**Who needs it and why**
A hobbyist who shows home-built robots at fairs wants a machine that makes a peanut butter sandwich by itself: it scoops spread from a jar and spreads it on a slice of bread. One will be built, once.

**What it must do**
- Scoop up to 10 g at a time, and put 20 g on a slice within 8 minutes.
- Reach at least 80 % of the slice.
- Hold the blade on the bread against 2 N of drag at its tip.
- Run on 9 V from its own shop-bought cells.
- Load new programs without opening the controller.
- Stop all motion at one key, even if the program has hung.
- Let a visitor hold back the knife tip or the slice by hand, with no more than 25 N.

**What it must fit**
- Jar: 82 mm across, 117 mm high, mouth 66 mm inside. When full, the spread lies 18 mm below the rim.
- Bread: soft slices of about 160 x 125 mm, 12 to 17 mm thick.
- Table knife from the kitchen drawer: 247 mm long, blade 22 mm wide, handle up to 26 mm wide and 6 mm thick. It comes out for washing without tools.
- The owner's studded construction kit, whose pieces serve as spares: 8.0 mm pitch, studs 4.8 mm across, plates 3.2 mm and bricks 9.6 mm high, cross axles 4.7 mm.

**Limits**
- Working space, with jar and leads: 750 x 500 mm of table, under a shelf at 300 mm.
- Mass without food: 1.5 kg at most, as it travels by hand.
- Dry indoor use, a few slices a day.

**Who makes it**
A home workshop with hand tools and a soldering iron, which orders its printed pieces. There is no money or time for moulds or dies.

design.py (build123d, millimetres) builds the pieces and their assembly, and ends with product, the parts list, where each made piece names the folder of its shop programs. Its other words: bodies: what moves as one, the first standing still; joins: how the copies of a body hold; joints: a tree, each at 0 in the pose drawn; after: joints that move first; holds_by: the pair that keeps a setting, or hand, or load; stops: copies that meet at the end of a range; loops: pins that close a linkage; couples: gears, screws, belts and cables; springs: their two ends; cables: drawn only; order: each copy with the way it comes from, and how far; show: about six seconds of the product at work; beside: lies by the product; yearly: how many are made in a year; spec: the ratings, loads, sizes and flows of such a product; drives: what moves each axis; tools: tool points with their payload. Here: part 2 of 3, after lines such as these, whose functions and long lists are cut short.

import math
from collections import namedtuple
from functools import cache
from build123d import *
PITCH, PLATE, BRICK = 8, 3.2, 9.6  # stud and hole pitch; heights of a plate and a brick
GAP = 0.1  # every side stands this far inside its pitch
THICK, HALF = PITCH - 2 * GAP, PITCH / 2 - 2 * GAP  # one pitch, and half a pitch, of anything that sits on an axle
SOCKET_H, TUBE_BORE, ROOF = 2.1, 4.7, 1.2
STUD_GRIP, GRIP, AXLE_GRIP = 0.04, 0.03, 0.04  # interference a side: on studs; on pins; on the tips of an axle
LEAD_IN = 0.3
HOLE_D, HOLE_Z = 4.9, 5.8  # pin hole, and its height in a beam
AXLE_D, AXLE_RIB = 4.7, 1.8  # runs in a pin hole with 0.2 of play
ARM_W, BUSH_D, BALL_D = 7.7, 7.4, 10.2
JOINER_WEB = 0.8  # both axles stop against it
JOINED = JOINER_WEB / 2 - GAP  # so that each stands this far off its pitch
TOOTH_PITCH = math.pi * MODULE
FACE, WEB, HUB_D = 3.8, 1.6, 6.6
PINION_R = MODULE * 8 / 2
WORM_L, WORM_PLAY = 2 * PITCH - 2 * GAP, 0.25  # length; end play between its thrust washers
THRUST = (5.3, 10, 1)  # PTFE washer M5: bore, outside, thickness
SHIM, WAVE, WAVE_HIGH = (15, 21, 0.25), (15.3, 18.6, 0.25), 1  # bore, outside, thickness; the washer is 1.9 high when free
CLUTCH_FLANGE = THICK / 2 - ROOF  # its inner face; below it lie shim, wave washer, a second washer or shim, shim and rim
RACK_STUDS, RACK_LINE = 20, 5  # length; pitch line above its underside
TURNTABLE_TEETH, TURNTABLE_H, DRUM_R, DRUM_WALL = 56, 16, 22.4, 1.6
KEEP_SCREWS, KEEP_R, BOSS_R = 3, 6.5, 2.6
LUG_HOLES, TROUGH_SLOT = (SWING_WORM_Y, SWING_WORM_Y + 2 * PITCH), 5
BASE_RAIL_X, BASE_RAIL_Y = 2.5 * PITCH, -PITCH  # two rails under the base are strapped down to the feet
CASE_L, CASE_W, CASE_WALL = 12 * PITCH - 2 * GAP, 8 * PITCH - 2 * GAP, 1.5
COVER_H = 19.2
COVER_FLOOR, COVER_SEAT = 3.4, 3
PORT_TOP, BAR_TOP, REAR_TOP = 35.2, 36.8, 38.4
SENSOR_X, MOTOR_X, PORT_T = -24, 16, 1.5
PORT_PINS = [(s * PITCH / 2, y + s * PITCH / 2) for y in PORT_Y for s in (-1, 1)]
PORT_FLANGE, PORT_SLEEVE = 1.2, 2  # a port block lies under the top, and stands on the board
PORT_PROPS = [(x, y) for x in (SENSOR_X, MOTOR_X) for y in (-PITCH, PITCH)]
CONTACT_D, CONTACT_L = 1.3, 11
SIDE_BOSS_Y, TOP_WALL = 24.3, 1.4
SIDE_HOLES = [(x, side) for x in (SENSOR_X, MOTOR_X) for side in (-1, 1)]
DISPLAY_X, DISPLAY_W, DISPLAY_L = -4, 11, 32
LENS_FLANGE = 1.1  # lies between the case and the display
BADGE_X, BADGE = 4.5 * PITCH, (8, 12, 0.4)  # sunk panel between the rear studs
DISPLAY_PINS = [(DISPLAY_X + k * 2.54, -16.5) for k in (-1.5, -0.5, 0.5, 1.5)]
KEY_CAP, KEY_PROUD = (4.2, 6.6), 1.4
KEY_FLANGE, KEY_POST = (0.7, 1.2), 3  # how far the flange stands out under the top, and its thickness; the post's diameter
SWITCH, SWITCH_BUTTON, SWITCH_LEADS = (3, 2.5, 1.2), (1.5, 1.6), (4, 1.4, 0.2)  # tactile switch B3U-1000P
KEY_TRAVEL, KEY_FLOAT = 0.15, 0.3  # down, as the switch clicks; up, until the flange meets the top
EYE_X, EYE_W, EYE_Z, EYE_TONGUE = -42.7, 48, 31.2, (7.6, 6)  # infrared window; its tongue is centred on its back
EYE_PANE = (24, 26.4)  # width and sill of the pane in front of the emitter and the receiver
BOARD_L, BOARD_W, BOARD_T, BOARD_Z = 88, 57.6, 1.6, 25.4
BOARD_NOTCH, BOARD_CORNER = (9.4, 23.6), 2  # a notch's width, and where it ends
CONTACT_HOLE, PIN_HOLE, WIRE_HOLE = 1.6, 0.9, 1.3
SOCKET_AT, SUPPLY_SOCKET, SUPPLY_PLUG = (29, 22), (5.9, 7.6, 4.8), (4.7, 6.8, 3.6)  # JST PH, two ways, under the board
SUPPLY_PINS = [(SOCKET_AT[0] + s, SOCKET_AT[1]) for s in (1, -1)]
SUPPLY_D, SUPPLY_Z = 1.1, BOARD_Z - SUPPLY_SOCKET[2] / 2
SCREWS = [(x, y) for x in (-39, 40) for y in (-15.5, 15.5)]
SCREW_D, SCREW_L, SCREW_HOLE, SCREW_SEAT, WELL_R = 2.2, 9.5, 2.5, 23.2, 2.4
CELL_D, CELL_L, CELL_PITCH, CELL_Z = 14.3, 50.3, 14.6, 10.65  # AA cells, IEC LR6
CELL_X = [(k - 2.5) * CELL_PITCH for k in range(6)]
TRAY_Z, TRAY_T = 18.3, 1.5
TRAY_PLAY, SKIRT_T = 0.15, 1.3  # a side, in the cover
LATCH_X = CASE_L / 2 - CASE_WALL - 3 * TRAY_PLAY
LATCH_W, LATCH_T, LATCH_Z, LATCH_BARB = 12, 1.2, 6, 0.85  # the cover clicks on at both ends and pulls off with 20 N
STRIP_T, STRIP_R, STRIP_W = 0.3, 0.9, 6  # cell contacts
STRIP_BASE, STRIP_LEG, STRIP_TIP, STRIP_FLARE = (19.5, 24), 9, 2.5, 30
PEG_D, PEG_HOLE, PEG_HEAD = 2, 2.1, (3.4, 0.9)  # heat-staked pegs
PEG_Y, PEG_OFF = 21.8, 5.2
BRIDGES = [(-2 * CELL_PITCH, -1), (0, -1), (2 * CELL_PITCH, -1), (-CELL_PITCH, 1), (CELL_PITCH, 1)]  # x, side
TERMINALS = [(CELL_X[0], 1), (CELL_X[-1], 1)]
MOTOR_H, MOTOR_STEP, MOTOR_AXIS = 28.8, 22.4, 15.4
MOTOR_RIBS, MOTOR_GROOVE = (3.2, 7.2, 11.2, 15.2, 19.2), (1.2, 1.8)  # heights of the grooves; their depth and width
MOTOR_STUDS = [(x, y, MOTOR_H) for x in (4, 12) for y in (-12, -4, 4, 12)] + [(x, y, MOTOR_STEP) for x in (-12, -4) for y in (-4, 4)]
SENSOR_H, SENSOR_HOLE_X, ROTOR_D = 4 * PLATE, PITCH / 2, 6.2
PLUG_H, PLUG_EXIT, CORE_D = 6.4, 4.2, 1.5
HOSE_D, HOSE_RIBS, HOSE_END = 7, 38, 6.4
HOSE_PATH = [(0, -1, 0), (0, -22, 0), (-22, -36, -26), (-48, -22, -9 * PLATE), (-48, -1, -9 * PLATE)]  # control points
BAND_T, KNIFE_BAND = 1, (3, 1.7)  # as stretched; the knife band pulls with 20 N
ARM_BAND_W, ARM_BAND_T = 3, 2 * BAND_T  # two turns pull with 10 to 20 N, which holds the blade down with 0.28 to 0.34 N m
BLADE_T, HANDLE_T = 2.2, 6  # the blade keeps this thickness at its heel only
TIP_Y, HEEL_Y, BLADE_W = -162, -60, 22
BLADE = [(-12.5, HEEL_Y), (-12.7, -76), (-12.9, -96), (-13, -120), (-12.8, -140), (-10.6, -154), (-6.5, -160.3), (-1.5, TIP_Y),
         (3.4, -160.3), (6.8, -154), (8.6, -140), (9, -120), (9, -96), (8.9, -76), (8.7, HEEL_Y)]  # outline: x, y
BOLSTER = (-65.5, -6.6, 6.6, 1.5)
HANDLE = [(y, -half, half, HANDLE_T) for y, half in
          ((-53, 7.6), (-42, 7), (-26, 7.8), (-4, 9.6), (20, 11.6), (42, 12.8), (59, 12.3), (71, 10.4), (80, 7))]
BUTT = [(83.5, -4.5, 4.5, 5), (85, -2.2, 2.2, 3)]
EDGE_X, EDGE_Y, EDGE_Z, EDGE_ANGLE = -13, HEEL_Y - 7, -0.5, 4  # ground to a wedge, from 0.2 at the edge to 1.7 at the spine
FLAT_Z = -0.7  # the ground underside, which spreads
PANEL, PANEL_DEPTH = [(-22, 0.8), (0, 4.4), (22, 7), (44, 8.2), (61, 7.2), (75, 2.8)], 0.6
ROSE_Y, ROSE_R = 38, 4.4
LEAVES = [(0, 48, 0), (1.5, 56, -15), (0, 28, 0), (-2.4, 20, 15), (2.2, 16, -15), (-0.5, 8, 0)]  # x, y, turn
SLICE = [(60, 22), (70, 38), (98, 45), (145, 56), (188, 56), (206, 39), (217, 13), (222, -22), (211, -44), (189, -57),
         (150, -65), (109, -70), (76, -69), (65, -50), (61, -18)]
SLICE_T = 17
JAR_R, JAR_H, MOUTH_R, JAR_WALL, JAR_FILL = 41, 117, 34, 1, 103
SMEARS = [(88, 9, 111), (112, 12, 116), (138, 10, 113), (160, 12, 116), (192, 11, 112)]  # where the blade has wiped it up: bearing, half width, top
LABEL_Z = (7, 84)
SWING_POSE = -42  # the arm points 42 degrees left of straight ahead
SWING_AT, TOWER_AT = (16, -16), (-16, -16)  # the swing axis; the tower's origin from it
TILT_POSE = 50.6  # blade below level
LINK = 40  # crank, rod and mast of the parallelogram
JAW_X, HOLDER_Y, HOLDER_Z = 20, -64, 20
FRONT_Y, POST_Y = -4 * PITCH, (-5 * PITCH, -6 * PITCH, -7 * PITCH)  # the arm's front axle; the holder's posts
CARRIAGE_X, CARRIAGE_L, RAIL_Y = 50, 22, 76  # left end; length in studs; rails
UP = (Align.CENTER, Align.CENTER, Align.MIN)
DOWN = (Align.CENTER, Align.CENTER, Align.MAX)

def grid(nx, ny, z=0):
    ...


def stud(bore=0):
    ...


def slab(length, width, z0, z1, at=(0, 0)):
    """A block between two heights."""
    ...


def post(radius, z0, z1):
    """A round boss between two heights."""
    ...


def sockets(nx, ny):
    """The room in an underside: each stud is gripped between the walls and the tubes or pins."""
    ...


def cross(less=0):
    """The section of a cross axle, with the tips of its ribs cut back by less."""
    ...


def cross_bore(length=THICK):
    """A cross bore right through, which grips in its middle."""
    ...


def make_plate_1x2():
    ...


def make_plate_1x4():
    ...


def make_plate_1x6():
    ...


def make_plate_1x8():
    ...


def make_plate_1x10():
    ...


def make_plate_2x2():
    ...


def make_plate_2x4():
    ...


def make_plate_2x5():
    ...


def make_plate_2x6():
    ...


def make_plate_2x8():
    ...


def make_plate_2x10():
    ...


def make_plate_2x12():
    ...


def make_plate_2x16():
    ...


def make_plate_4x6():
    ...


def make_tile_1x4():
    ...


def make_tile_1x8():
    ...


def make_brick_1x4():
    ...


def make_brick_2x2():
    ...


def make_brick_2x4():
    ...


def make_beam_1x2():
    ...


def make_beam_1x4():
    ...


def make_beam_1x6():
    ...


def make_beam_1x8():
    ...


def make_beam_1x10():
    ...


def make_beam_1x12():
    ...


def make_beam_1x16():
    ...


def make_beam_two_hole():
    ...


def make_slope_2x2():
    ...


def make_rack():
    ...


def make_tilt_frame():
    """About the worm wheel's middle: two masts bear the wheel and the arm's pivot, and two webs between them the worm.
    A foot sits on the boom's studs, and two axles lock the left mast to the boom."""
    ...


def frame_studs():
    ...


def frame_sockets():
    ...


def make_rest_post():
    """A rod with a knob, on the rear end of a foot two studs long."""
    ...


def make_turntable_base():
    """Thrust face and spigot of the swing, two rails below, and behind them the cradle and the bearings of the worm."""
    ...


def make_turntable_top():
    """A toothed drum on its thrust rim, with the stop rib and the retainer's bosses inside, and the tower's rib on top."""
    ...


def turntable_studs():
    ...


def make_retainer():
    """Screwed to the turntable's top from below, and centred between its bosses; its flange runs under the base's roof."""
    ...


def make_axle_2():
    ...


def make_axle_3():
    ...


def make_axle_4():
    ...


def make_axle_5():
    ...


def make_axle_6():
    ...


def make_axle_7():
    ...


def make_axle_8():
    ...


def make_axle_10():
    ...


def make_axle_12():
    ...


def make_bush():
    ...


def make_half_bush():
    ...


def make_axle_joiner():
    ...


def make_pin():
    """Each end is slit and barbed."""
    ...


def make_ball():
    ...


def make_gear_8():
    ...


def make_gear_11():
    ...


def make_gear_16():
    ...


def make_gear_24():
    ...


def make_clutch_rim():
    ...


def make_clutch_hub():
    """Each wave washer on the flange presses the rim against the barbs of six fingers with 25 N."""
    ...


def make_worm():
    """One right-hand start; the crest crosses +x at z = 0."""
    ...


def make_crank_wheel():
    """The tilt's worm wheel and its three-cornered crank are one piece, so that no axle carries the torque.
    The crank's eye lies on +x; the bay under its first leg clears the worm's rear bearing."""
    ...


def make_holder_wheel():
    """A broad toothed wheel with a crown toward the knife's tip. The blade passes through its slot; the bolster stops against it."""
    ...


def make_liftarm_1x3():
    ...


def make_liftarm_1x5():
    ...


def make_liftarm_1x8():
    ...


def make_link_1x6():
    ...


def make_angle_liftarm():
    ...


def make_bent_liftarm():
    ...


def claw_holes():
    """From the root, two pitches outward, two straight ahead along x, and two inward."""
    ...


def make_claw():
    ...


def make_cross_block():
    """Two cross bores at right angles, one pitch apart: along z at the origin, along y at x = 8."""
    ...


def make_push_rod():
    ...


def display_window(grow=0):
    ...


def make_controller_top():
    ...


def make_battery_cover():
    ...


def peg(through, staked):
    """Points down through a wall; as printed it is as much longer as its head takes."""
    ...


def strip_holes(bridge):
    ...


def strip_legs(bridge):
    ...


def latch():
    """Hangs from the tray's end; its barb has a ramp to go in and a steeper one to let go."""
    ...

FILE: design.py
def cell_tray(staked):
    outer, top = (CASE_L - 2 * (CASE_WALL + TRAY_PLAY), CASE_W - 2 * (CASE_WALL + TRAY_PLAY)), TRAY_Z + TRAY_T
    pegs = [(x - side * dx, side * y, TRAY_Z) for bridge, places in ((True, BRIDGES), (False, TERMINALS)) for x, side in places for dx, y in strip_holes(bridge)]
    with BuildPart() as cradles:
        add([slab(6 * CELL_PITCH + 1.6, 1.4, TRAY_Z, CELL_Z + 3, (0, y)) for y in (-9, 9)])
        with Locations(*[(x, 0, CELL_Z) for x in CELL_X]):
            Cylinder(CELL_D / 2 + GAP, CELL_L, rotation=(90, 0, 0), mode=Mode.SUBTRACT)
    with BuildPart() as part:
        with Locations((0, 0, top)):
            Box(*outer, top - COVER_H + COVER_SEAT - 0.2, align=DOWN)
        chamfer(part.faces().sort_by(Axis.Z)[0].edges(), LEAD_IN)
        with Locations((0, 0, TRAY_Z)):
            Box(outer[0] - 2 * SKIRT_T, outer[1] - 2 * SKIRT_T, COVER_SEAT, align=DOWN, mode=Mode.SUBTRACT)
            Box(CASE_L, LATCH_W + 3, COVER_SEAT, align=DOWN, mode=Mode.SUBTRACT)  # the skirt leaves the latches free
        with Locations((0, 0, top)), PolarLocations(LATCH_X, 2):
            Box(CASE_WALL, LATCH_W + 3, TRAY_T, align=(Align.MIN, Align.CENTER, Align.MAX), mode=Mode.SUBTRACT)
        with PolarLocations(0, 2):
            add(latch())
        add(cradles.part)
        with Locations(*[(0, side * (STRIP_BASE[0] - 0.6), TRAY_Z) for side in (-1, 1)]):  # ridges that keep the contacts square
            Box(6 * CELL_PITCH, 1, STRIP_T, align=DOWN)
        with Locations(*pegs):
            add(peg(STRIP_T, staked))
        with Locations(*SCREWS):  # wells for the screws, on which the board lies
            add(post(3.7, top, BOARD_Z))
            add(post(WELL_R, TRAY_Z, SCREW_SEAT), mode=Mode.SUBTRACT)
            Cylinder(SCREW_HOLE / 2, 2 * BOARD_Z, mode=Mode.SUBTRACT)
        with Locations((DISPLAY_X, -24), (DISPLAY_X, 24), *PORT_PROPS):  # props under the keys and the ports
            add(post(1.2, top, BOARD_Z))
        with Locations(*[(x + PEG_OFF, PEG_Y, TRAY_Z) for x, _ in TERMINALS]):  # ways for the two supply wires
            Cylinder(1.2, TRAY_T, align=UP, mode=Mode.SUBTRACT)
    return part.part


def make_cell_tray():
    return cell_tray(staked=True)


def cell_contact(bridge):
    """A strip on a staked peg, with a spring leg for each cell; z is away from the tray."""
    width = CELL_PITCH + STRIP_W if bridge else 2 * PEG_OFF + 4.6
    bend_y, knee, flare = CELL_L / 2 - STRIP_R, STRIP_T + STRIP_R + STRIP_LEG, math.radians(STRIP_FLARE)
    with BuildPart() as part:
        with BuildSketch():
            with Locations((0, sum(STRIP_BASE) / 2)):
                Rectangle(width, STRIP_BASE[1] - STRIP_BASE[0])
            with Locations(*strip_holes(bridge)):
                Circle(PEG_HOLE / 2, mode=Mode.SUBTRACT)
            if not bridge:  # the supply wire is soldered in this hole, from the cells' side
                with Locations((-PEG_OFF, PEG_Y)):
                    Circle(WIRE_HOLE / 2, mode=Mode.SUBTRACT)
        extrude(amount=STRIP_T)
        for x in strip_legs(bridge):
            with BuildSketch(Plane.YZ.offset(x)):
                with BuildLine():
                    middle = STRIP_R + STRIP_T / 2
                    root = Line((STRIP_BASE[1] - 0.5, STRIP_T / 2), (bend_y, STRIP_T / 2))
                    heel = JernArc(root @ 1, root % 1, middle, 90)
                    leg = Line(heel @ 1, (bend_y + middle, knee))
                    toe = JernArc(leg @ 1, leg % 1, middle, -STRIP_FLARE)
                    Line(toe @ 1, toe @ 1 + Vector(math.sin(flare), math.cos(flare)) * STRIP_TIP)
                trace(line_width=STRIP_T)
            extrude(amount=STRIP_W / 2, both=True)
    return part.part


def make_bridge_contact():
    return cell_contact(True)


def make_end_contact():
    return cell_contact(False)


def port_studs():
    return [(x, y, z) for x, y, z in grid(2, 6) if (x, y) not in PORT_PINS]


def make_port_block():
    """Six contacts fasten it to the board, on which its sleeves stand; it enters the top from below, up to its flanges."""
    width, length, foot = 2 * PITCH - 4 * GAP, 6 * PITCH - 4 * GAP, BOARD_Z + BOARD_T - PORT_TOP
    with BuildPart() as part:
        Box(width, length, PORT_T, align=DOWN)
        chamfer(part.faces().sort_by(Axis.Z)[-1].edges(), LEAD_IN)
        with Locations((-width / 2, 0, -PORT_T), (width / 2, 0, -PORT_T)):
            Box(2 * PORT_FLANGE, length, PORT_FLANGE, align=DOWN)
        with Locations((0, -PITCH), (0, PITCH)):  # seams between the three ports
            Box(2 * PITCH, 0.5, 0.5, rotation=(45, 0, 0), mode=Mode.SUBTRACT)
        with Locations(*port_studs()):
            add(stud())
        with Locations(*PORT_PINS):
            add(post(PORT_SLEEVE, -PORT_T, foot))
            add(post(CONTACT_D / 2 + 2 * GAP, foot, 0), mode=Mode.SUBTRACT)
    return part.part


def make_port_contact():
    with BuildPart() as part:
        Cylinder(CONTACT_D / 2, CONTACT_L, align=DOWN)
        chamfer(part.faces().sort_by(Axis.Z)[0].edges(), LEAD_IN)
        add(stud())
    return part.part


def make_key():
    """A cap whose post stands on a tactile switch; its flange keeps it under the top."""
    roof, (rim, thick) = BAR_TOP - TOP_WALL - BOARD_Z - BOARD_T - SWITCH_BUTTON[1], KEY_FLANGE
    with BuildPart() as part:
        Cylinder(KEY_POST / 2, roof, align=UP)
        with BuildSketch(Plane.XY.offset(roof - KEY_FLOAT)):
            RectangleRounded(KEY_CAP[0] + 2 * rim, KEY_CAP[1] + 2 * rim, 1 + rim)
        extrude(amount=-thick)
        with BuildSketch(Plane.XY.offset(roof - KEY_FLOAT)):
            RectangleRounded(*KEY_CAP, 1)
        extrude(amount=KEY_FLOAT + TOP_WALL + KEY_PROUD)
        fillet(part.faces().sort_by(Axis.Z)[-1].edges(), 0.6)
    return part.part


def make_display_lens():
    with BuildPart() as part:
        extrude(display_window(-GAP), amount=TOP_WALL, dir=(0, 0, 1))
        extrude(display_window(LENS_FLANGE), amount=LENS_FLANGE, dir=(0, 0, -1))
    return part.part


def make_infrared_window():
    """Glued on its seat, where its tongue places it."""
    depth, height = EYE_X + CASE_L / 2 - GAP, PORT_TOP - EYE_Z
    with BuildPart() as part:
        add(slab(depth, EYE_W - 2 * GAP, 0, height, (-CASE_L / 2 + depth / 2, 0)))
        fillet(part.faces().sort_by(Axis.Z)[-1].edges().sort_by(Axis.X)[0], 2.5)
        add(slab(*EYE_TONGUE, 0, height, (EYE_X, 0)))
        add(slab(TOP_WALL, EYE_PANE[0], 0, EYE_PANE[1] - EYE_Z, ((TOP_WALL - CASE_L) / 2, 0)))
    return part.part


def board_outline():
    with BuildSketch() as outline:
        RectangleRounded(BOARD_L, BOARD_W, BOARD_CORNER)
        with Locations(*[(x, s * (BOARD_NOTCH[1] + 5)) for x, s in SIDE_HOLES]):
            RectangleRounded(BOARD_NOTCH[0], 10, 1, mode=Mode.SUBTRACT)
    return outline.sketch


def make_board():
    with BuildPart() as part:
        extrude(board_outline(), amount=BOARD_T)
        for places, d in ((SCREWS, SCREW_HOLE), (DISPLAY_PINS + SUPPLY_PINS, PIN_HOLE),
                          ([(x + dx, y) for x in (SENSOR_X, MOTOR_X) for dx, y in PORT_PINS], CONTACT_HOLE)):
            with Locations(*places):
                Cylinder(d / 2, BOARD_T, align=UP, mode=Mode.SUBTRACT)
    return part.part


# ================================================================ Household knife, by its outside

def knife_loft(rows):
    with BuildPart() as part:
        for y, left, right, thick in rows:
            with BuildSketch(Plane.XZ.offset(-y)), Locations(((left + right) / 2, 0)):
                SlotOverall(right - left, thick)
        loft()
    return part.part


def knife_body():
    floor = HANDLE_T / 2 - PANEL_DEPTH
    with BuildPart() as part:
        add([knife_loft(rows) for rows in ((BOLSTER, HANDLE[0]), HANDLE, (HANDLE[-1], *BUTT))])
        with BuildSketch():
            with BuildLine():
                Spline(*BLADE)
                Line(BLADE[-1], BLADE[0])
            make_face()
        extrude(amount=BLADE_T / 2, both=True)
        for z, grow in ((floor, 0), (floor + 2 * PANEL_DEPTH, 1.6)):  # the sunk panel
            with BuildSketch(Plane.XY.offset(z)):
                with BuildLine():
                    rim = [(half + grow, y + grow * ((k == len(PANEL) - 1) - (k == 0))) for k, (y, half) in enumerate(PANEL)]
                    for s in (-1, 1):
                        Spline(*[(s * x, y) for x, y in rim])
                    for x, y in (rim[0], rim[-1]):
                        Line((-x, y), (x, y))
                make_face()
        loft(mode=Mode.SUBTRACT)
        with Locations((0, ROSE_Y, floor - 0.5)):  # a rose between leaves
            Torus(ROSE_R, 1.05)
            Torus(ROSE_R / 2.4, 1.05)
        with BuildSketch(Plane.XY.offset(floor)):
            for x, y, turn in LEAVES:
                with Locations((x, y)):
                    SlotOverall(6.4, 2.8, rotation=90 + turn)
        extrude(amount=PANEL_DEPTH, taper=25)
    return part.part


def make_knife():
    slope, across = math.tan(math.radians(EDGE_ANGLE)), BLADE_W + 1
    with BuildPart() as part:
        add(knife_body())
        with BuildSketch(Plane.XZ.offset(-EDGE_Y)), Locations((EDGE_X, 0)):  # the blade's two ground faces
            Polygon((-1, EDGE_Z - slope), (across, EDGE_Z + across * slope), (across, BLADE_T), (-1, BLADE_T), align=None)
            Polygon((-1, -BLADE_T), (across, -BLADE_T), (across, FLAT_Z), (-1, FLAT_Z), align=None)
        extrude(amount=EDGE_Y - TIP_Y + 1, mode=Mode.SUBTRACT)
    return part.part


# ================================================================ Bought units, by their outsides

def make_motor_case():
    """The kit's 9 V gear motor; the shaft points along +x and the plug sits on the step behind."""
    side = 4 * PITCH - 2 * GAP
    with BuildPart() as part:
        Box(side, side, MOTOR_H, align=UP)
        with Locations((0, 0, MOTOR_STEP + 1.6)):
            Box(side, side, BRICK, align=(Align.MAX, Align.CENTER, Align.MIN), mode=Mode.SUBTRACT)
        with Locations((0, 0, MOTOR_STEP)):
            Box(side, 2 * PITCH + 2 * GAP, BRICK, align=(Align.MAX, Align.CENTER, Align.MIN), mode=Mode.SUBTRACT)
        for z in MOTOR_RIBS:  # grooves between the ribs of both sides and the back
            with BuildSketch(Plane.XY.offset(z)):
                Rectangle(side, side)
                with Locations((MOTOR_GROOVE[0], 0)):
                    Rectangle(side, side - 2 * MOTOR_GROOVE[0], mode=Mode.SUBTRACT)
            extrude(amount=MOTOR_GROOVE[1], mode=Mode.SUBTRACT)
        with Locations(Plane((side / 2, 0, MOTOR_AXIS), z_dir=(-1, 0, 0))):
            Cylinder(2.6, PITCH, align=UP, mode=Mode.SUBTRACT)
        extrude(sockets(4, 4), amount=SOCKET_H, mode=Mode.SUBTRACT)
        with Locations(*MOTOR_STUDS):
            add(stud())
    return part.part


def make_motor_shaft():
    with BuildPart() as part:
        Cylinder(2.5, THICK, align=DOWN)
        extrude(cross(), amount=PITCH - GAP)
    return part.part


def make_sensor_case():
    """The kit's angle sensor: an axle passes through it along y, and its lead leaves beside the axle."""
    with BuildPart() as part:
        Box(3 * PITCH - 2 * GAP, 2 * PITCH - 2 * GAP, SENSOR_H, align=UP)
        with Locations((SENSOR_HOLE_X, 0, HOLE_Z)):
            Cylinder(ROTOR_D / 2 + GAP, 2 * PITCH, rotation=(90, 0, 0), mode=Mode.SUBTRACT)
        with Locations((-PITCH, PITCH, PLUG_EXIT)):
            Box(2 * CORE_D + 0.6, PITCH, CORE_D + 0.4, mode=Mode.SUBTRACT)
        extrude(sockets(3, 2), amount=SOCKET_H, mode=Mode.SUBTRACT)
        with Locations(*grid(3, 2, SENSOR_H)):
            add(stud())
    return part.part


def make_sensor_rotor():
    with BuildPart() as part:
        Cylinder(ROTOR_D / 2, 2 * PITCH - 2 * GAP)
        add(cross_bore(2 * PITCH - 2 * GAP), mode=Mode.SUBTRACT)
    return part.part


def make_plug():
    with BuildPart() as part:
        Box(2 * PITCH - 2 * GAP, 2 * PITCH - 2 * GAP, PLUG_H, align=UP)
        with Locations((PITCH, 0, PLUG_EXIT)):
            Box(PITCH, 2 * CORE_D + 0.6, CORE_D + 0.4, mode=Mode.SUBTRACT)
        with Locations((0, 0, PLUG_H)):
            Box(1.6, 4, 1.2, mode=Mode.SUBTRACT)
        extrude(sockets(2, 2), amount=SOCKET_H, mode=Mode.SUBTRACT)
        with Locations(*grid(2, 2, PLUG_H)):
            add(stud())
    return part.part


def hose(side):
    """A ribbed hose with a peg at each end, bent from the controller's side down to its frame."""
    points = [(x, side * y, z) for x, y, z in HOSE_PATH]
    with BuildLine():
        path = Bezier(*points)
    with BuildPart() as part:
        for k in range(2 * HOSE_RIBS + 1):
            t = k / (2 * HOSE_RIBS)
            with BuildSketch(Plane(path @ t, x_dir=(path % t).cross(Vector(-0.52, 0, 0.85)), z_dir=path % t)):
                Circle(HOSE_D / 2 - 0.5 * (k % 2))
        loft(ruled=True)
        for end in (points[0], points[-1]):
            with Locations(Plane(end, z_dir=(0, side, 0)).offset(-0.5)):
                Cylinder(HOLE_D / 2 + GRIP, HOSE_END + 1.5, align=UP)
    return part.part


def make_front_hose():
    return hose(1)


def make_rear_hose():
    return hose(-1)


def make_knife_band():
    side, bed = 3 * PITCH - GAP, ARM_W / 2
    with BuildPart() as part:
        with BuildSketch():
            held = Polygon((side, -bed), (side, bed), (6, bed + HANDLE_T), (-6, bed + HANDLE_T), (-side, bed), (-side, -bed), align=None)
            offset(amount=KNIFE_BAND[1])
            add(held, mode=Mode.SUBTRACT)
        extrude(amount=KNIFE_BAND[0] / 2, both=True)
    return part.part


def jaw_band(span):
    with BuildPart() as part:
        with BuildSketch():
            SlotCenterToCenter(span, AXLE_D + 2 * BAND_T)
            SlotCenterToCenter(span, AXLE_D, mode=Mode.SUBTRACT)
        extrude(amount=BAND_T, dir=(0, 0, 1))
    return part.part


def make_jaw_band():
    return jaw_band(2 * JAW_X)


def make_claw_band():
    return jaw_band(2 * (JAW_X + claw_holes()[2][1]))


def arm_band_span():
    """From the worm wheel's axle to the arm's front axle: forward and up."""
    return Vector(0, LINK) + Vector(FRONT_Y, PITCH).rotate(Axis.Z, TILT_POSE)


def make_arm_band():
    """Lies in the waists of two bushes, the first at the origin."""
    span = arm_band_span().length
    with BuildPart() as part:
        with BuildSketch(), Locations((span / 2, 0)):
            SlotCenterToCenter(span, HUB_D + 2 * ARM_BAND_T)
            SlotCenterToCenter(span, HUB_D, mode=Mode.SUBTRACT)
        extrude(amount=ARM_BAND_W / 2, both=True)
    return part.part


def ring(bore, outside, thickness):
    with BuildPart() as part:
        Cylinder(outside / 2, thickness, align=UP)
        Cylinder(bore / 2, thickness, align=UP, mode=Mode.SUBTRACT)
    return part.part


def make_shim():
    return ring(*SHIM)


def make_thrust_washer():
    return ring(*THRUST)


def make_switch():
    with BuildPart() as part:
        Box(*SWITCH, align=UP)
        Box(*SWITCH_LEADS, align=UP)
        add(post(SWITCH_BUTTON[0] / 2 + GAP / 2, SWITCH[2] / 2 - KEY_TRAVEL, SWITCH[2]), mode=Mode.SUBTRACT)
    return part.part


def make_switch_button():
    return post(SWITCH_BUTTON[0] / 2, SWITCH[2] / 2, SWITCH_BUTTON[1])


def supply_plug(grow=0):
    """The plug lies along y, with its nose on the origin; the rib on its underside lets it in one way up only."""
    width, length, height = SUPPLY_PLUG
    with BuildPart() as part:
        with Locations((0, -length / 2)):
            Box(width + 2 * grow, length, height + 2 * grow)
            with Locations((0, 0, -height / 2)):
                Box(1.6 + 2 * grow, length, 1.2)
    return part.part


def make_supply_plug():
    with BuildPart() as part:
        add(supply_plug())
        with Locations(*[(x - SOCKET_AT[0], -SUPPLY_PLUG[1]) for x, _ in SUPPLY_PINS]):
            Cylinder(WIRE_HOLE / 2, SUPPLY_PLUG[1], rotation=(90, 0, 0), mode=Mode.SUBTRACT)
    return part.part


def make_supply_socket():
    """Hangs under the board by its two pins, open toward -y."""
    with BuildPart() as part:
        with Locations((0, 1.3)):
            Box(*SUPPLY_SOCKET, align=(Align.CENTER, Align.MAX, Align.MAX))
        with Locations((0, -1, SUPPLY_Z - BOARD_Z)):
            add(supply_plug(-GRIP / 3), mode=Mode.SUBTRACT)
        with Locations(*[(x - SOCKET_AT[0], 0) for x, _ in SUPPLY_PINS]):
            Cylinder(0.35, 3.4, align=UP)
    return part.part


def make_wave_washer():
    """Three waves, at their working height."""
    rise, turns = (WAVE_HIGH - WAVE[2]) / 2, [math.radians(a) for a in range(0, 360, 10)]
    rims = [Edge.make_spline([(d / 2 * math.cos(a), d / 2 * math.sin(a), rise * (1 + math.cos(3 * a))) for a in turns], periodic=True) for d in WAVE[:2]]
    with BuildPart() as part:
        extrude(Face.make_surface_from_curves(*rims), amount=WAVE[2], dir=(0, 0, 1))
    return part.part


def make_display():
    top = BAR_TOP - TOP_WALL - LENS_FLANGE - GAP - BOARD_Z - BOARD_T
    with BuildPart() as part:
        with Locations((DISPLAY_X, 0, top)):
            Box(DISPLAY_W + 2, DISPLAY_L + 4, 2.8, align=DOWN)
        with Locations(*[(x, y, top - 2.8) for x, y in DISPLAY_PINS]):
            Cylinder(0.35, top, align=DOWN)
        with Locations((DISPLAY_X, DISPLAY_L / 2 + 1, top - 2.8)):  # rubber foot under the free end
            Box(DISPLAY_W, 2, top - 2.8, align=DOWN)
    return part.part


def make_cell():
    with BuildPart() as part:
        Cylinder(CELL_D / 2, CELL_L - 1.2, align=UP)
        chamfer(part.edges().filter_by(GeomType.CIRCLE), 0.45)
        Cylinder(2.55, CELL_L, align=UP)
    return part.part


def make_screw():
    with BuildPart() as part:
        with BuildSketch(Plane.XZ):
            Polygon((0, -SCREW_L), (0.2, -SCREW_L), (SCREW_D / 2, -7.7), (SCREW_D / 2, 0), (2.1, 0), (2.1, 1.1), (1.4, 1.8), (0, 1.8), align=None)
        revolve(axis=Axis.Z)
        with Locations((0, 0, 1.8)):
            Box(2.2, 0.5, 2, mode=Mode.SUBTRACT)
            Box(0.5, 2.2, 2, mode=Mode.SUBTRACT)
    return part.part


def make_bread():
    with BuildPart() as part:
        with BuildSketch():
            with BuildLine():
                Spline(*SLICE[::-1], periodic=True)
            make_face()
        extrude(amount=SLICE_T, dir=(0, 0, 1))
        fillet(part.faces().sort_by(Axis.Z)[-1].edges(), 2.5)
    return part.part


def jar_inside(top):
    r = JAR_R - JAR_WALL
    return [(0, JAR_WALL), (r - 5, JAR_WALL), (r, 7), (r, 90), (r - 2, 96), (MOUTH_R - JAR_WALL, 101), (MOUTH_R - JAR_WALL, top)]


def make_jar():
    threads = [p for z in (104, 109, 113) for p in ((MOUTH_R, z), (MOUTH_R + 1.3, z + 0.6), (MOUTH_R + 1.3, z + 1.2), (MOUTH_R, z + 1.8))]
    outside = [(0, 0), (JAR_R - 5.5, 0), (JAR_R, 6.6), (JAR_R, 90.2), (JAR_R - 2.2, 96.7), (MOUTH_R, 101.6), *threads, (MOUTH_R, JAR_H)]
    with BuildPart() as part:
        with BuildSketch(Plane.XZ):
            Polygon(*outside, *jar_inside(JAR_H)[::-1], align=None)
        revolve(axis=Axis.Z)
    return part.part


def smear(half, top):
    """A ridge that rises from the fill to the jar's wall on +x, and ends in a tongue."""
    wall, foot = MOUTH_R - JAR_WALL, JAR_FILL - 6
    with BuildPart() as part:
        for z, x, radii in ((foot, wall - 13, (20, half + 3)), ((foot + top) / 2, wall - 6, (12, half)), (top, wall - 2, (4, half / 3))):
            with BuildSketch(Plane.XY.offset(z)), Locations((x, 0)):
                Ellipse(*radii)
        loft()
    return part.part


def make_peanut_butter():
    with BuildPart() as heap:
        for bearing, half, top in SMEARS:
            add(smear(half, top), rotation=(0, 0, bearing))
        Cylinder(MOUTH_R - JAR_WALL - GAP, JAR_H, align=UP, mode=Mode.INTERSECT)
    with BuildPart() as part:
        with BuildSketch(Plane.XZ):
            Polygon(*jar_inside(JAR_FILL + 3), (MOUTH_R - 5, JAR_FILL), (MOUTH_R - 14, JAR_FILL - 3), (0, JAR_FILL - 4), align=None)
        revolve(axis=Axis.Z)
        add(heap.part)
    return part.part


def make_jar_label():
    with BuildPart() as part:
        with Locations((0, 0, LABEL_Z[0])):
            Cylinder(JAR_R + 0.25, LABEL_Z[1] - LABEL_Z[0], align=UP)
            Cylinder(JAR_R, LABEL_Z[1] - LABEL_Z[0], align=UP, mode=Mode.SUBTRACT)
    return part.part


# ================================================================ The kit: shape, material and, if studded, studs long, wide and on top

Element = namedtuple("Element", "make material nx ny studs sockets", defaults=(0, 0, (), ()))
RESIN, NYLON = "resin", "PA12"  # printed
ABS, POM, PA6 = "ABS", "acetal (POM)", "PA6"  # of bought parts


def studded(make, ny, nx, height, material=RESIN):
    return Element(make, material, nx, ny, grid(nx, ny, height))


ELEMENTS = {
    "plate 1x2": studded(make_plate_1x2, 1, 2, PLATE),
    "plate 1x4": studded(make_plate_1x4, 1, 4, PLATE),
    "plate 1x6": studded(make_plate_1x6, 1, 6, PLATE),
    "plate 1x8": studded(make_plate_1x8, 1, 8, PLATE),
    "plate 1x10": studded(make_plate_1x10, 1, 10, PLATE),
    "plate 2x2": studded(make_plate_2x2, 2, 2, PLATE),
    "plate 2x4": studded(make_plate_2x4, 2, 4, PLATE),
    "plate 2x5": studded(make_plate_2x5, 2, 5, PLATE),
    "plate 2x6": studded(make_plate_2x6, 2, 6, PLATE),
    "plate 2x8": studded(make_plate_2x8, 2, 8, PLATE),
    "plate 2x10": studded(make_plate_2x10, 2, 10, PLATE),
    "plate 2x12": studded(make_plate_2x12, 2, 12, PLATE),
    "plate 2x16": studded(make_plate_2x16, 2, 16, PLATE),
    "plate 4x6": studded(make_plate_4x6, 4, 6, PLATE, NYLON),  # one lies under the whole of a warm motor
    "tile 1x4": Element(make_tile_1x4, RESIN, 4, 1),
    "tile 1x8": Element(make_tile_1x8, RESIN, 8, 1),
    "brick 1x4": studded(make_brick_1x4, 1, 4, BRICK),
    "brick 2x2": studded(make_brick_2x2, 2, 2, BRICK),
    "brick 2x4": studded(make_brick_2x4, 2, 4, BRICK),
    "beam 1x2": studded(make_beam_1x2, 1, 2, BRICK),
    "beam 1x4": studded(make_beam_1x4, 1, 4, BRICK),
    "beam 1x6": studded(make_beam_1x6, 1, 6, BRICK),
    "beam 1x8": studded(make_beam_1x8, 1, 8, BRICK),
    "beam 1x10": studded(make_beam_1x10, 1, 10, BRICK),
    "beam 1x12": studded(make_beam_1x12, 1, 12, BRICK),
    "beam 1x16": studded(make_beam_1x16, 1, 16, BRICK),
    "beam two hole": studded(make_beam_two_hole, 1, 2, BRICK),
    "slope 2x2": Element(make_slope_2x2, RESIN, 2, 2, grid(2, 2, BRICK)[:2]),
    "rack": Element(make_rack, NYLON, RACK_STUDS, 1),
    "tilt frame": Element(make_tilt_frame, NYLON, 0, 0, frame_studs(), frame_sockets()),
    "rest post": Element(make_rest_post, NYLON, 1, 2),
    "turntable base": Element(make_turntable_base, NYLON, sockets=[(x, y + 6 * PITCH, 0) for x, y, _ in grid(6, 2)] +
                              [(side * BASE_RAIL_X, y + BASE_RAIL_Y, -BRICK) for side in (-1, 1) for _, y, _ in grid(1, 4)]),
    "turntable top": Element(make_turntable_top, NYLON, 0, 0, turntable_studs()),
    "retainer": Element(make_retainer, NYLON),
    "gear 8": Element(make_gear_8, NYLON),
    "gear 11": Element(make_gear_11, NYLON),
    "gear 16": Element(make_gear_16, NYLON),
    "gear 24": Element(make_gear_24, NYLON),
    "clutch rim": Element(make_clutch_rim, NYLON),
    "clutch hub": Element(make_clutch_hub, NYLON),
    "worm": Element(make_worm, NYLON),
    "crank wheel": Element(make_crank_wheel, NYLON),
    "holder wheel": Element(make_holder_wheel, RESIN),
    "liftarm 1x3": Element(make_liftarm_1x3, RESIN),
    "liftarm 1x5": Element(make_liftarm_1x5, RESIN),
    "link 1x6": Element(make_link_1x6, RESIN),
    "liftarm 1x8": Element(make_liftarm_1x8, RESIN),
    "angle liftarm": Element(make_angle_liftarm, RESIN),
    "bent liftarm": Element(make_bent_liftarm, RESIN),
    "claw": Element(make_claw, RESIN),
    "cross block": Element(make_cross_block, RESIN),
    "push rod": Element(make_push_rod, NYLON),
    "controller top": Element(make_controller_top, RESIN, 0, 0, [(x + BADGE_X, y, z) for x, y, z in grid(3, 6, REAR_TOP)]),
    "battery cover": Element(make_battery_cover, RESIN, 12, 8),
    "port block": Element(make_port_block, RESIN, 0, 0, port_studs()),
    "key": Element(make_key, RESIN),
}
AXLES = {2: make_axle_2, 3: make_axle_3, 4: make_axle_4, 5: make_axle_5, 6: make_axle_6, 7: make_axle_7, 8: make_axle_8, 10: make_axle_10, 12: make_axle_12}
STOCK = {  # element, name in the trade, grams
    **{f"axle {length}": (Element(make, POM), f"construction kit cross axle, {length} studs long", round(0.15 * length, 2)) for length, make in AXLES.items()},
    "pin": (Element(make_pin, POM), "construction kit friction pin, 2 studs long", 0.2),
    "bush": (Element(make_bush, ABS), "construction kit bush for a cross axle", 0.15),
    "half bush": (Element(make_half_bush, ABS), "construction kit half bush for a cross axle", 0.1),
    "axle joiner": (Element(make_axle_joiner, ABS), "construction kit joiner for two cross axles", 0.45),
    "ball": (Element(make_ball, ABS), "construction kit ball 10.2 with a cross socket", 0.45),
}
COLOURS = {"Black": "#17171a", "Grey": "#b4b7b9", "Slate": "#6b6866", "White": "#eeeef0", "Yellow": "#f6d200",
           "Green": "#0c9a48", "Blue": "#0b55c4", "Red": "#d8231c"}
MOTOR = "9 V gear motor 32 x 32 with cross shaft, 22 mN m at 250 rpm, 0.35 A stalled, with thermal protector"
TACTILE = "tactile switch B3U-1000P with return dome, 3 x 2.5 x 1.6, 1.5 N, 12 V 50 mA"
JAR = "jar of peanut butter 82 x 117, with its label"
SENSOR = "angle sensor brick 2 x 3 with cross bore and two-core lead, 16 counts a turn, 9 V, 8 mA"
OTHERS = {
    "Table knife": (Element(make_knife, "stainless steel 420"),
                    {"bought": "household table knife 247 long, hollow handle", "finish": "polished stainless steel", "grams": 75}),
    "Cell tray": (Element(make_cell_tray, NYLON), {"folder": "cell_tray", "finish": f"{COLOURS['Slate']} plastic", "set": True}),
    "Infrared window": (Element(make_infrared_window, RESIN), {"folder": "infrared_window", "finish": f"{COLOURS['Black']} plastic"}),
    "Main board": (Element(make_board, "FR4"), {"folder": "board", "finish": "green"}),
    "Display lens": (Element(make_display_lens, RESIN), {"folder": "display_lens", "finish": "clear"}),
    "Port contact": (Element(make_port_contact, "brass C360", 0, 0, grid(1, 1)), {"folder": "port_contact", "finish": "nickel"}),
    "Bridge contact": (Element(make_bridge_contact, "phosphor bronze"), {"folder": "bridge_contact", "finish": "nickel", "flexible": True}),
    "End contact": (Element(make_end_contact, "phosphor bronze"), {"folder": "end_contact", "finish": "nickel", "flexible": True}),
    "Motor case": (Element(make_motor_case, ABS, 4, 4, MOTOR_STUDS), {"bought": MOTOR, "finish": "#a9abab plastic", "grams": 40}),

    "Motor shaft": (Element(make_motor_shaft, POM), {"bought": MOTOR, "finish": "black plastic", "grams": 2}),
    "Sensor case": (Element(make_sensor_case, ABS, 3, 2, grid(3, 2, SENSOR_H)), {"bought": SENSOR, "finish": "#6b6866 plastic", "grams": 5}),
    "Sensor rotor": (Element(make_sensor_rotor, POM), {"bought": SENSOR, "finish": "#b4b7b9 plastic", "grams": 0.5}),
    "Lead plug": (Element(make_plug, ABS, 2, 2, grid(2, 2, PLUG_H)), {"bought": "stacking stud plug 2 x 2 of a two-core 9 V lead", "finish": "#17171a plastic", "grams": 2}),
    "Front hose": (Element(make_front_hose, "LDPE"), {"bought": "ribbed hose 7 x 80 with end pegs", "finish": "#a3238e plastic", "grams": 1.2}),
    "Rear hose": (Element(make_rear_hose, "LDPE"), {"bought": "ribbed hose 7 x 80 with end pegs, rear", "finish": "#a3238e plastic", "grams": 1.2}),
    "Knife band": (Element(make_knife_band, "rubber NR"), {"bought": "rubber band 25 x 5 x 1.5, wound twice", "finish": "black rubber", "grams": 0.6}),
    "Blue band": (Element(make_claw_band, "rubber NR"), {"bought": "rubber band 33 x 1 x 1, blue", "finish": "#1f66d8 plastic", "grams": 0.1}),
    "Yellow band": (Element(make_jaw_band, "rubber NR"), {"bought": "rubber band 24 x 1 x 1, yellow", "finish": "#f6d200 plastic", "grams": 0.1}),
    "Arm band": (Element(make_arm_band, "rubber NR"), {"bought": "rubber band 30 x 3 x 1, white, wound twice", "finish": "#d8dadb plastic", "grams": 0.3}),
    "Thrust washer": (Element(make_thrust_washer, "PTFE"), {"bought": "ptfe washer M5, 5.3 x 10 x 1", "finish": "white plastic", "grams": 0.12}),
    "Key switch": (Element(make_switch, PA6), {"bought": TACTILE, "finish": "black plastic", "grams": 0.02}),
    "Switch button": (Element(make_switch_button, PA6), {"bought": TACTILE, "finish": "black plastic", "grams": 0.003}),
    "Supply socket": (Element(make_supply_socket, PA6), {"bought": "board socket JST S2B-PH-K, two ways, 2 A", "finish": "white plastic", "grams": 0.2}),
    "Supply plug": (Element(make_supply_plug, PA6), {"bought": "keyed plug JST PHR-2 with two crimped leads, 2 A", "finish": "white plastic", "grams": 0.1}),
    "Wave washer": (Element(make_wave_washer, "spring steel"),
                    {"bought": "wave spring washer for bearing 626, 18.6 x 15.3 x 0.25, 25 N", "finish": "bright steel", "grams": 0.17, "flexible": True}),
    "Shim": (Element(make_shim, "steel DC01"), {"bought": "shim ring 15 x 21 x 0.25, steel, DIN 988", "finish": "bright steel", "grams": 0.33}),
    "Display": (Element(make_display, "glass"), {"bought": "segment LCD 13 x 36 with driver on the glass, 5 V, four pins", "finish": "grey glass", "grams": 3}),
    "Cell": (Element(make_cell, None), {"bought": "CELL AA", "grams": 23}),
    "Case screw": (Element(make_screw, None), {"bought": "TAPPING 2.2x9.5"}),
    "Retainer screw": (Element(make_screw, None), {"bought": "TAPPING 2.2x9.5"}),
    "Bread": (Element(make_bread, "bread"), {"bought": "slice of white bread", "finish": "#f3dfae paint", "grams": 40, "prop": True}),
    "Jar": (Element(make_jar, "PET"), {"bought": JAR, "finish": "#dfa552 plastic", "grams": 30, "prop": True}),
    "Peanut butter": (Element(make_peanut_butter, "foam"), {"bought": JAR, "finish": "#c47f32 paint", "grams": 460, "prop": True}),
    "Jar label": (Element(make_jar_label, "paper"), {"bought": JAR, "finish": "#17a9c9 paint", "grams": 2, "prop": True}),
}


def element(piece):
    """A kit piece is named by its colour and its element."""
    if piece in OTHERS:
        return OTHERS[piece][0]
    kind = piece.split(" ", 1)[1]
    return STOCK[kind][0] if kind in STOCK else ELEMENTS[kind]


def entry(piece):
    material = element(piece).material
    if piece in OTHERS:
        return {**OTHERS[piece][1], **({"material": material} if material else {})}
    colour, kind = piece.split(" ", 1)
    source = {"bought": f"{STOCK[kind][1]}, {colour.lower()}", "grams": STOCK[kind][2]} if kind in STOCK else {"folder": kind.replace(" ", "_")}
    return {**source, "material": material, "finish": f"{COLOURS[colour]} plastic"}


# ================================================================ Building: every copy with its place, body, grips and step

Copy = namedtuple("Copy", "name piece body place")
COPIES, JOINS, ORDER = [], [], []
STUDS, SOCKETS = {}, {}
X, Y, Z = Vector(1, 0, 0), Vector(0, 1, 0), Vector(0, 0, 1)
ACROSS = {"x": Plane.YZ, "y": Plane.ZX, "z": Plane.XY}  # turns count about x from +y, about y from +z, about z from +x


def on_axis(axis, at, turn=0):
    """The place of a piece whose own z lies along that axis."""
    return Pos(*at) * ACROSS[axis].location * Rot(0, 0, turn)


def rounded(vector):
    return [round(v, 4) + 0.0 for v in vector]


class Stage:
    """One stage of the build: pieces are placed in its frame, belong to its body, and are listed in its steps."""

    def __init__(self, body, frame=Location(), steps=None):
        self.body, self.frame, self.steps = body, frame, [] if steps is None else steps

    def point(self, *at):
        return rounded((self.frame * Pos(*at)).position)

    def way(self, direction):
        return rounded((self.frame * Pos(direction)).position - self.frame.position)

    def copy(self, piece, place, body=None, grips=(), join="press"):
        """Records a copy; it is joined to those named in grips, and to every piece whose studs or sockets it meets."""
        name = f"{piece}-{sum(c.piece == piece for c in COPIES) + 1}"
        COPIES.append(Copy(name, piece, body or self.body, self.frame * place))
        kind, met = element(piece), []
        for own, others, spots in ((STUDS, SOCKETS, kind.studs), (SOCKETS, STUDS, kind.sockets or grid(kind.nx, kind.ny))):
            for spot in spots:
                key = tuple(round(v, 1) + 0.0 for v in (self.frame * place * Pos(*spot)).position)
                own[key] = name
                met += [others[key]] if key in others else []
        JOINS.extend([name, other, "press"] for other in dict.fromkeys(met))
        JOINS.extend([name, other, join] for other in grips)
        JOINS.extend([name, other, "snap"] for other in grips if "Black pin" in name + other)
        return name

    def step(self, names, way=Z, travel=20, **words):
        self.steps.append({"put": names, **(words or {"from": self.way(way), "travel": travel})})

    def put(self, piece, place, way=Z, travel=20, body=None, grips=(), join="press", **words):
        name = self.copy(piece, place, body, grips, join)
        self.step([name], way, travel, **words)
        return name

    def spot(self, piece, i, j, level, turn):
        """The place of a studded piece: i and j are its lower corner in studs, level its underside in plates."""
        nx, ny = element(piece).nx, element(piece).ny
        nx, ny = (ny, nx) if turn % 180 else (nx, ny)
        return Pos((i + nx / 2) * PITCH, (j + ny / 2) * PITCH, level * PLATE) * Rot(0, 0, turn)

    def lay(self, piece, i, j, level, turn=0, way=Z):
        return self.put(piece, self.spot(piece, i, j, level, turn), way, 12)

    def unit(self, case, part, place, inner, body):
        """A motor or a sensor: its case and the part that turns in it come as one."""
        names = [self.copy(case, place), self.copy(part, place * inner, body)]
        self.step(names, Z, 12)
        return names

    def motor(self, i, j, level, turn, body, spin):
        shaft = on_axis("x", (2 * PITCH - GAP, 0, MOTOR_AXIS), spin)
        return Motor(*self.unit("Motor case", "Motor shaft", self.spot("Motor case", i, j, level, turn), shaft, body))

    def sensor(self, i, j, level, turn, body, spin):
        place = self.spot("Sensor case", i, j, level, turn)
        _, rotor = self.unit("Sensor case", "Sensor rotor", place, on_axis("y", (SENSOR_HOLE_X, 0, HOLE_Z), spin), body)
        return Terminal(rotor, self.lead_ends(place * Pos(-PITCH, 0, 0) * Rot(0, 0, 90)))

    def plug(self, i, j, level, turn):
        place = self.spot("Lead plug", i, j, level, turn)
        return Terminal(self.put("Lead plug", place, Z, 12), self.lead_ends(place))

    def lead_ends(self, place):
        """The point where a lead's cores end in a plug or a sensor, and the one where they have left it."""
        return [(self.body, self.point(*(place * Pos(x, 0, PLUG_EXIT)).position)) for x in (PITCH / 2, PITCH + 1)]

    def clutch_gear(self, place, body, washers=1):
        """The rim drives the hub by friction alone; it is one body with it, as it slips only at a stop or in a jam"""
        gear, z = Stage(body, self.frame * place), CLUTCH_FLANGE
        hub = gear.put("Slate clutch hub", Location())
        second = ("Wave washer", WAVE[2]) if washers == 2 else ("Shim", SHIM[2])  # two wave washers nest
        for piece, high in (("Shim", SHIM[2]), ("Wave washer", WAVE_HIGH), second, ("Shim", SHIM[2])):
            z -= high
            gear.put(piece, Pos(0, 0, z), -Z, grips=[hub] if piece == "Shim" else (), join="snap")
        rim = gear.put("White clutch rim", Pos(0, 0, z - FACE / 2), -Z, grips=[hub], join="snap")
        self.fit(f"{body} clutch", gear, Z, 30)
        return rim, hub

    def aside(self, body=None):
        """A stage for what is put together first, and then fitted as one."""
        return Stage(body or self.body, self.frame)

    def fit(self, name, stage, way=Z, travel=40):
        """Adds what was built aside."""
        self.steps.append({"group": name, "steps": stage.steps})
        self.step([f"@{name}"], way, travel)


Motor = namedtuple("Motor", "case part")
Terminal = namedtuple("Terminal", "name ends")


def meshed(teeth_a, turn_a, teeth_b, dx, dz):
    """The turn of a gear that lies dx, dz from another, both about y, so that its tooth stands in the other's gap."""
    line = math.degrees(math.atan2(dx, dz))
    return line + 180 + (180 - teeth_a * (turn_a - line)) / teeth_b


def hole_z(level):
    return level * PLATE + HOLE_Z


ALONG_Y = 90
chassis = Stage("chassis", steps=ORDER)
lay = chassis.lay

# ---- Feet, and the plates that tie them
feet = {i: lay(piece, i, j, 0, ALONG_Y) for piece, i, j in (
    ("Black beam 1x12", -12, -6), ("Black beam 1x12", -7, -6), ("Black beam 1x16", -1, -5), ("Black beam 1x16", 0, -5), ("Black beam 1x16", 4, -9),
    ("Black beam 1x16", 8, -8), ("Black beam 1x16", 15, -8), ("Black beam 1x6", 27, -3), ("Black beam 1x8", -27, -4), ("Black beam 1x4", -16, 0))}
straps = {}
for side, i in ((-1, -1), (1, 4)):  # two upright liftarms strap the turntable down to the feet
    face = SWING_AT[0] + side * 3 * PITCH
    pin = chassis.put("Black pin", on_axis("x", (face, SWING_AT[1], HOLE_Z)), side * X, 12, grips=[feet[i]])
    straps[side] = chassis.put("Black liftarm 1x5", on_axis("x", (face + side * PITCH / 2, SWING_AT[1], HOLE_Z), 90), side * X, 12, grips=[pin])
lay("Grey plate 2x12", -12, -7, 3)
lay("Grey plate 2x6", 0, -7, 3)
for piece, i, j in (("Grey plate 2x10", -16, 1), ("Grey plate 2x12", -6, 1), ("Grey plate 2x6", 6, 1), ("Grey plate 2x12", -12, -1),
                    ("Grey plate 2x16", 0, -1), ("Grey plate 2x6", -1, -3), ("Grey plate 2x6", 6, -3), ("Grey plate 2x12", -12, -5),
                    ("Grey plate 2x12", -12, 3), ("Grey plate 4x6", -1, 6)):  # the floor under the deck
    lay(piece, i, j, 3)
for j in (-5, -4, 3, 4):  # stringers that tie the bed to the chassis, over two feet of each
    lay("Black beam 1x16", 0, j, 3)
lay("Grey plate 1x8", -27, -4, 3, ALONG_Y)
lay("Black beam 1x8", -27, -4, 4, ALONG_Y)
for j in (1, 2):  # stringers that carry the controller when the robot is lifted
    lay("Black beam 1x16", -23, j, 4)

# ---- Bed: two edges with a green foot each, and the tiled tracks
for j in (-8, 6):
    lay("Grey plate 2x8", 8, j, 3)
    lay("Grey plate 2x12", 8, j, 4)
    lay("Black plate 2x2", 26, j, 0)
    lay("Green plate 2x8", 20, j, 1)
    lay("Black beam 1x2", 20, j, 2, ALONG_Y)
    lay("Black brick 2x2", 26, j, 2)
    lay("Grey plate 2x10", 18, j, 5)
for j_plate, j_track, j_keel, j_tongue in ((-3, -3, -2, -1), (1, 2, 1, 0)):  # tracks, with an end stop beside each
    lay("Grey plate 2x16", 12, j_plate, 3)
    lay("Grey tile 1x8", 0, j_tongue, 4)
    for piece, i, level in (("plate 1x10", 6, 4), ("plate 1x8", 16, 4), ("plate 1x4", 24, 4), ("tile 1x8", 6, 5), ("tile 1x8", 15, 5), ("tile 1x4", 24, 5)):
        lay(f"Grey {piece}", i, j_track, level)
    lay("Grey plate 1x4", 25, j_keel, 4)
    end_stop = lay("Grey tile 1x4", 25, j_keel, 5)

# ---- Carriage: runners with two keels and a tongue, cross beams, and two rails on yellow corners
carriage = Stage("carriage", Pos(CARRIAGE_X, 0, 0))
carriage.lay("Black plate 2x6", 0, -1, 6)  # keels, runners, tongue and rack
for j_plate, j_runner, j_beam, j_keel in ((-10, -3, -3, -2), (0, 1, 2, 1)):
    carriage.lay("Yellow plate 2x10", 0, j_plate, 7, ALONG_Y)
    carriage.lay("Black plate 2x12", 0, j_runner, 6, way=-Z)
    carriage.lay("Black beam 1x16", 3, j_beam, 7)
    carriage.lay("Black plate 2x10", 12, j_runner, 6, way=-Z)
    carriage.lay("Yellow plate 2x10", CARRIAGE_L - 2, j_plate, 7, ALONG_Y)
    keel = carriage.lay("Black plate 1x2", 0, j_keel, 5, way=-Z)
carriage.lay("Black plate 2x16", 8 - RACK_STUDS, -1, 5, way=-Z)
rack = carriage.lay("Grey rack", -RACK_STUDS, 0, 6)
carriage.lay("Black plate 2x8", -RACK_STUDS, -1, 5, way=-Z)
for piece, i in (("Grey tile 1x4", 0), ("Grey tile 1x8", 4), ("Grey tile 1x8", 12)):
    carriage.lay(piece, i - RACK_STUDS, -1, 6)
bread_bed = [carriage.lay("Grey plate 2x12", i, -6, 10, ALONG_Y) for i in (5, 10, 15)]  # under the slice
RAIL_Z, rail_ends = hole_z(8) + 2 * PITCH, {-1: [], 1: []}
bumper, _ = [carriage.lay("Yellow beam 1x16", i, -8, 8, ALONG_Y) for i in (0, CARRIAGE_L - 2)]
for i in (0, CARRIAGE_L - 1):
    for side in (-1, 1):
        corner, face = carriage.lay("Yellow beam two hole", i, 9 * side - 1, 8, ALONG_Y), (i + 1) * PITCH
        pins = [carriage.put("Black pin", on_axis("x", (face, side * y, hole_z(8))), X, grips=[corner]) for y in (RAIL_Y - PITCH, RAIL_Y)]
        standing = Plane((face + PITCH / 2, side * RAIL_Y, hole_z(8)), x_dir=-side * Y, z_dir=-side * X).location
        rail_ends[side].append(carriage.put("Yellow angle liftarm", standing, X, grips=pins))
for i in (2, CARRIAGE_L - 3):
    carriage.lay("Black beam 1x16", i, -8, 7, ALONG_Y)
for side, (left, right) in rail_ends.items():
    short = carriage.put("Black axle 10", on_axis("x", (6 * PITCH - JOINED, side * RAIL_Y, RAIL_Z)), X, grips=[left])
    joiner = carriage.put("Grey axle joiner", on_axis("x", (11 * PITCH, side * RAIL_Y, RAIL_Z)), X, grips=[short])
    carriage.put("Black axle 12", on_axis("x", (17 * PITCH + JOINED, side * RAIL_Y, RAIL_Z)), X, 110, grips=[joiner, right])
chassis.fit("carriage", carriage, Z, 60)

# ---- Carriage drive: 8 to 24 teeth twice, the second wheel with a clutch, then a pinion on the rack
lay("Black beam 1x12", -7, 1, 4)
wall = lay("Black beam 1x16", -10, 1, 7)  # ends as the carriage's left stop
lay("Grey plate 2x4", 2, 3, 6)
for j in (3, 4):
    lay("Black beam 1x4", 1, j, 7)
PINION_X, LAYSHAFT_X, DRIVE_Z = 4 * PITCH, 2 * PITCH, hole_z(7)
pinion_turn = 180 + math.degrees((PINION_X - CARRIAGE_X + RACK_STUDS * PITCH / 2 - TOOTH_PITCH / 2) / PINION_R)
layshaft_turn = meshed(24, pinion_turn, 8, LAYSHAFT_X - PINION_X, 0)
motor_turn = meshed(24, layshaft_turn, 8, -LAYSHAFT_X, 0)


def on_shaft(stage, body, x, z, turn):
    """Puts pieces on one shaft along y."""
    return lambda piece, y, way=Z, travel=30, grips=(): stage.put(piece, on_axis("y", (x, y, z), turn), way, travel, body, grips)


def push_axle(stage, body, x, z, turn, axle, y, head, head_y, way, grips):
    """An axle along y takes its head first, and is then pushed through its bearings into what it grips."""
    shaft = stage.aside(body)
    put = on_shaft(shaft, body, x, z, turn)
    name = put(head, head_y, way, grips=[put(axle, y, grips=grips)])
    stage.fit(f"{body} axle", shaft, way, 50)
    return name


carriage_rim, hub = chassis.clutch_gear(on_axis("y", (PINION_X, 20, DRIVE_Z), pinion_turn), "pinion")
rack_pinion = push_axle(chassis, "pinion", PINION_X, DRIVE_Z, pinion_turn, "Black axle 4", 16, "Grey gear 8", 4, -Y, [hub])
lay_pinion = on_shaft(chassis, "layshaft", LAYSHAFT_X, DRIVE_Z, layshaft_turn)("Grey gear 8", 20, -X, 20)
lay_wheel = push_axle(chassis, "layshaft", LAYSHAFT_X, DRIVE_Z, layshaft_turn, "Black axle 5", 28, "Grey gear 24", 44, Y, [lay_pinion])
carriage_motor = chassis.motor(-2, 6, 4, -90, "carriage motor", -motor_turn)
carriage_pinion = on_shaft(chassis, "carriage motor", 0, DRIVE_Z, motor_turn)("Grey gear 8", 44, -Y, 12, [carriage_motor.part])
lay("Black beam 1x4", 1, -2, 4)
lay("Black plate 2x2", 3, -2, 7)  # the lip that keeps the tongue down
carriage_motor_plug = chassis.plug(-1, 8, 11, 90)

# ---- Front wall, columns, and the seats of the turntable
lay("Black beam 1x8", -8, -7, 4)
lay("Black beam 1x10", -9, -6, 4)
for colour, i in (("Black", -9), ("Yellow", -8), ("Grey", -3), ("Black", -2), ("Yellow", -1), ("Black", 0)):
    lay(f"{colour} beam 1x2", i, -7, 7, ALONG_Y)
lay("Black brick 2x4", -7, -7, 7)
for level in (4, 7, 10):
    lay("Black brick 2x2", 3, -7, level)
lay("Black beam 1x2", 3, -7, 13)
for level in (4, 7, 10, 13):
    lay("Black beam 1x4", -12, -6, level, ALONG_Y)
lay("Grey plate 2x2", 4, -5, 6)
lay("Grey brick 2x2", 4, -5, 7)
for piece, i, j, level, turn in (("Black beam 1x4", -1, -5, 4, ALONG_Y), ("Black beam 1x4", -1, -5, 7, ALONG_Y), ("Black plate 2x2", 3, -3, 8, 0),
                                 ("Black plate 2x2", 3, -3, 9, 0), ("Black beam 1x4", 1, 3, 10, 0), ("Black beam 1x4", 1, 4, 10, 0),
                                 ("Black beam 1x2", 5, 3, 7, ALONG_Y), ("Black beam 1x2", 5, 3, 10, ALONG_Y), ("Black beam 1x2", 5, 0, 10, ALONG_Y)):
    lay(piece, i, j, level, turn)

# ---- Turntable: base and top are screwed together through a retainer, set on the seats, and locked to the two straps
TABLE_Z = 14 * PLATE
table = Stage("tower", Pos(*SWING_AT, 0) * Rot(0, 0, SWING_POSE))
turntable = table.put("Black turntable top", Pos(0, 0, TABLE_Z))
table_base = table.put("Slate turntable base", on_axis("z", (0, 0, TABLE_Z - PLATE), -SWING_POSE), -Z, body="chassis")
table.put("Black retainer", Pos(0, 0, TABLE_Z), -Z)
for at in PolarLocations(KEEP_R, KEEP_SCREWS, start_angle=-90):
    table.put("Retainer screw", Pos(0, 0, TABLE_Z) * at * Rot(180, 0, 0), -Z, 30)
chassis.fit("turntable", table)
for side in (-1, 1):
    chassis.put("Black axle 2", on_axis("x", (SWING_AT[0] + side * 3 * PITCH, SWING_AT[1], hole_z(10))), side * X, 18, grips=[table_base])

# ---- Swing drive: 8 to 24 teeth with a clutch, then a worm between thrust washers, whose turns a sensor counts
for piece, i, j, level, turn in (("Black beam 1x2", -7, 2, 4, 0), ("Black beam 1x8", -9, 4, 4, 0), ("Black beam 1x4", -9, 2, 7, 0),
                                 ("Black beam 1x8", -9, 4, 7, 0), ("Black brick 2x4", -4, 1, 10, ALONG_Y), ("Black brick 2x2", -7, -7, 10, 0),
                                 ("Black beam 1x2", -7, 0, 10, ALONG_Y), ("Black beam 1x8", -7, -7, 13, ALONG_Y), ("Black beam 1x2", -6, -7, 13, ALONG_Y)):
    lay(piece, i, j, level, turn)
WORM_AT, SWING_PINION_AT = [(SWING_AT[1] + y, hole_z(13)) for y in LUG_HOLES]
SWING_GEAR_X, worm_turn = SWING_AT[0] - 3.5 * PITCH, TURNTABLE_TEETH * SWING_POSE
swing_motor_turn = meshed(24, worm_turn, 8, 0, SWING_PINION_AT[0] - WORM_AT[0])


def on_worm_shaft(piece, x, way=Z, travel=20, grips=()):
    return chassis.put(piece, on_axis("x", (x, *WORM_AT), worm_turn), way, travel, "swing worm", grips)


def on_swing_motor(piece, x, way, travel, grips=()):
    return chassis.put(piece, on_axis("x", (x, *SWING_PINION_AT), swing_motor_turn), way, travel, "swing motor", grips)


swing_motor = chassis.motor(-9, 2, 10, 0, "swing motor", swing_motor_turn)
COUPLING_X = -4 * PITCH - 2 * GAP + JOINER_WEB / 2
coupling = on_swing_motor("Grey axle joiner", COUPLING_X, X, 12, [swing_motor.part])
swing_sensor = chassis.sensor(-4, 0, 13, 90, "swing worm", -worm_turn)
swing_worm = chassis.put("Black worm", on_axis("x", (SWING_AT[0], *WORM_AT), worm_turn), body="swing worm", path=[[0, 2, 2], [0, 0, 20]])
bushes = [on_worm_shaft("Grey bush", SWING_AT[0] + side * (WORM_L + THICK) / 2) for side in (-1, 1)]
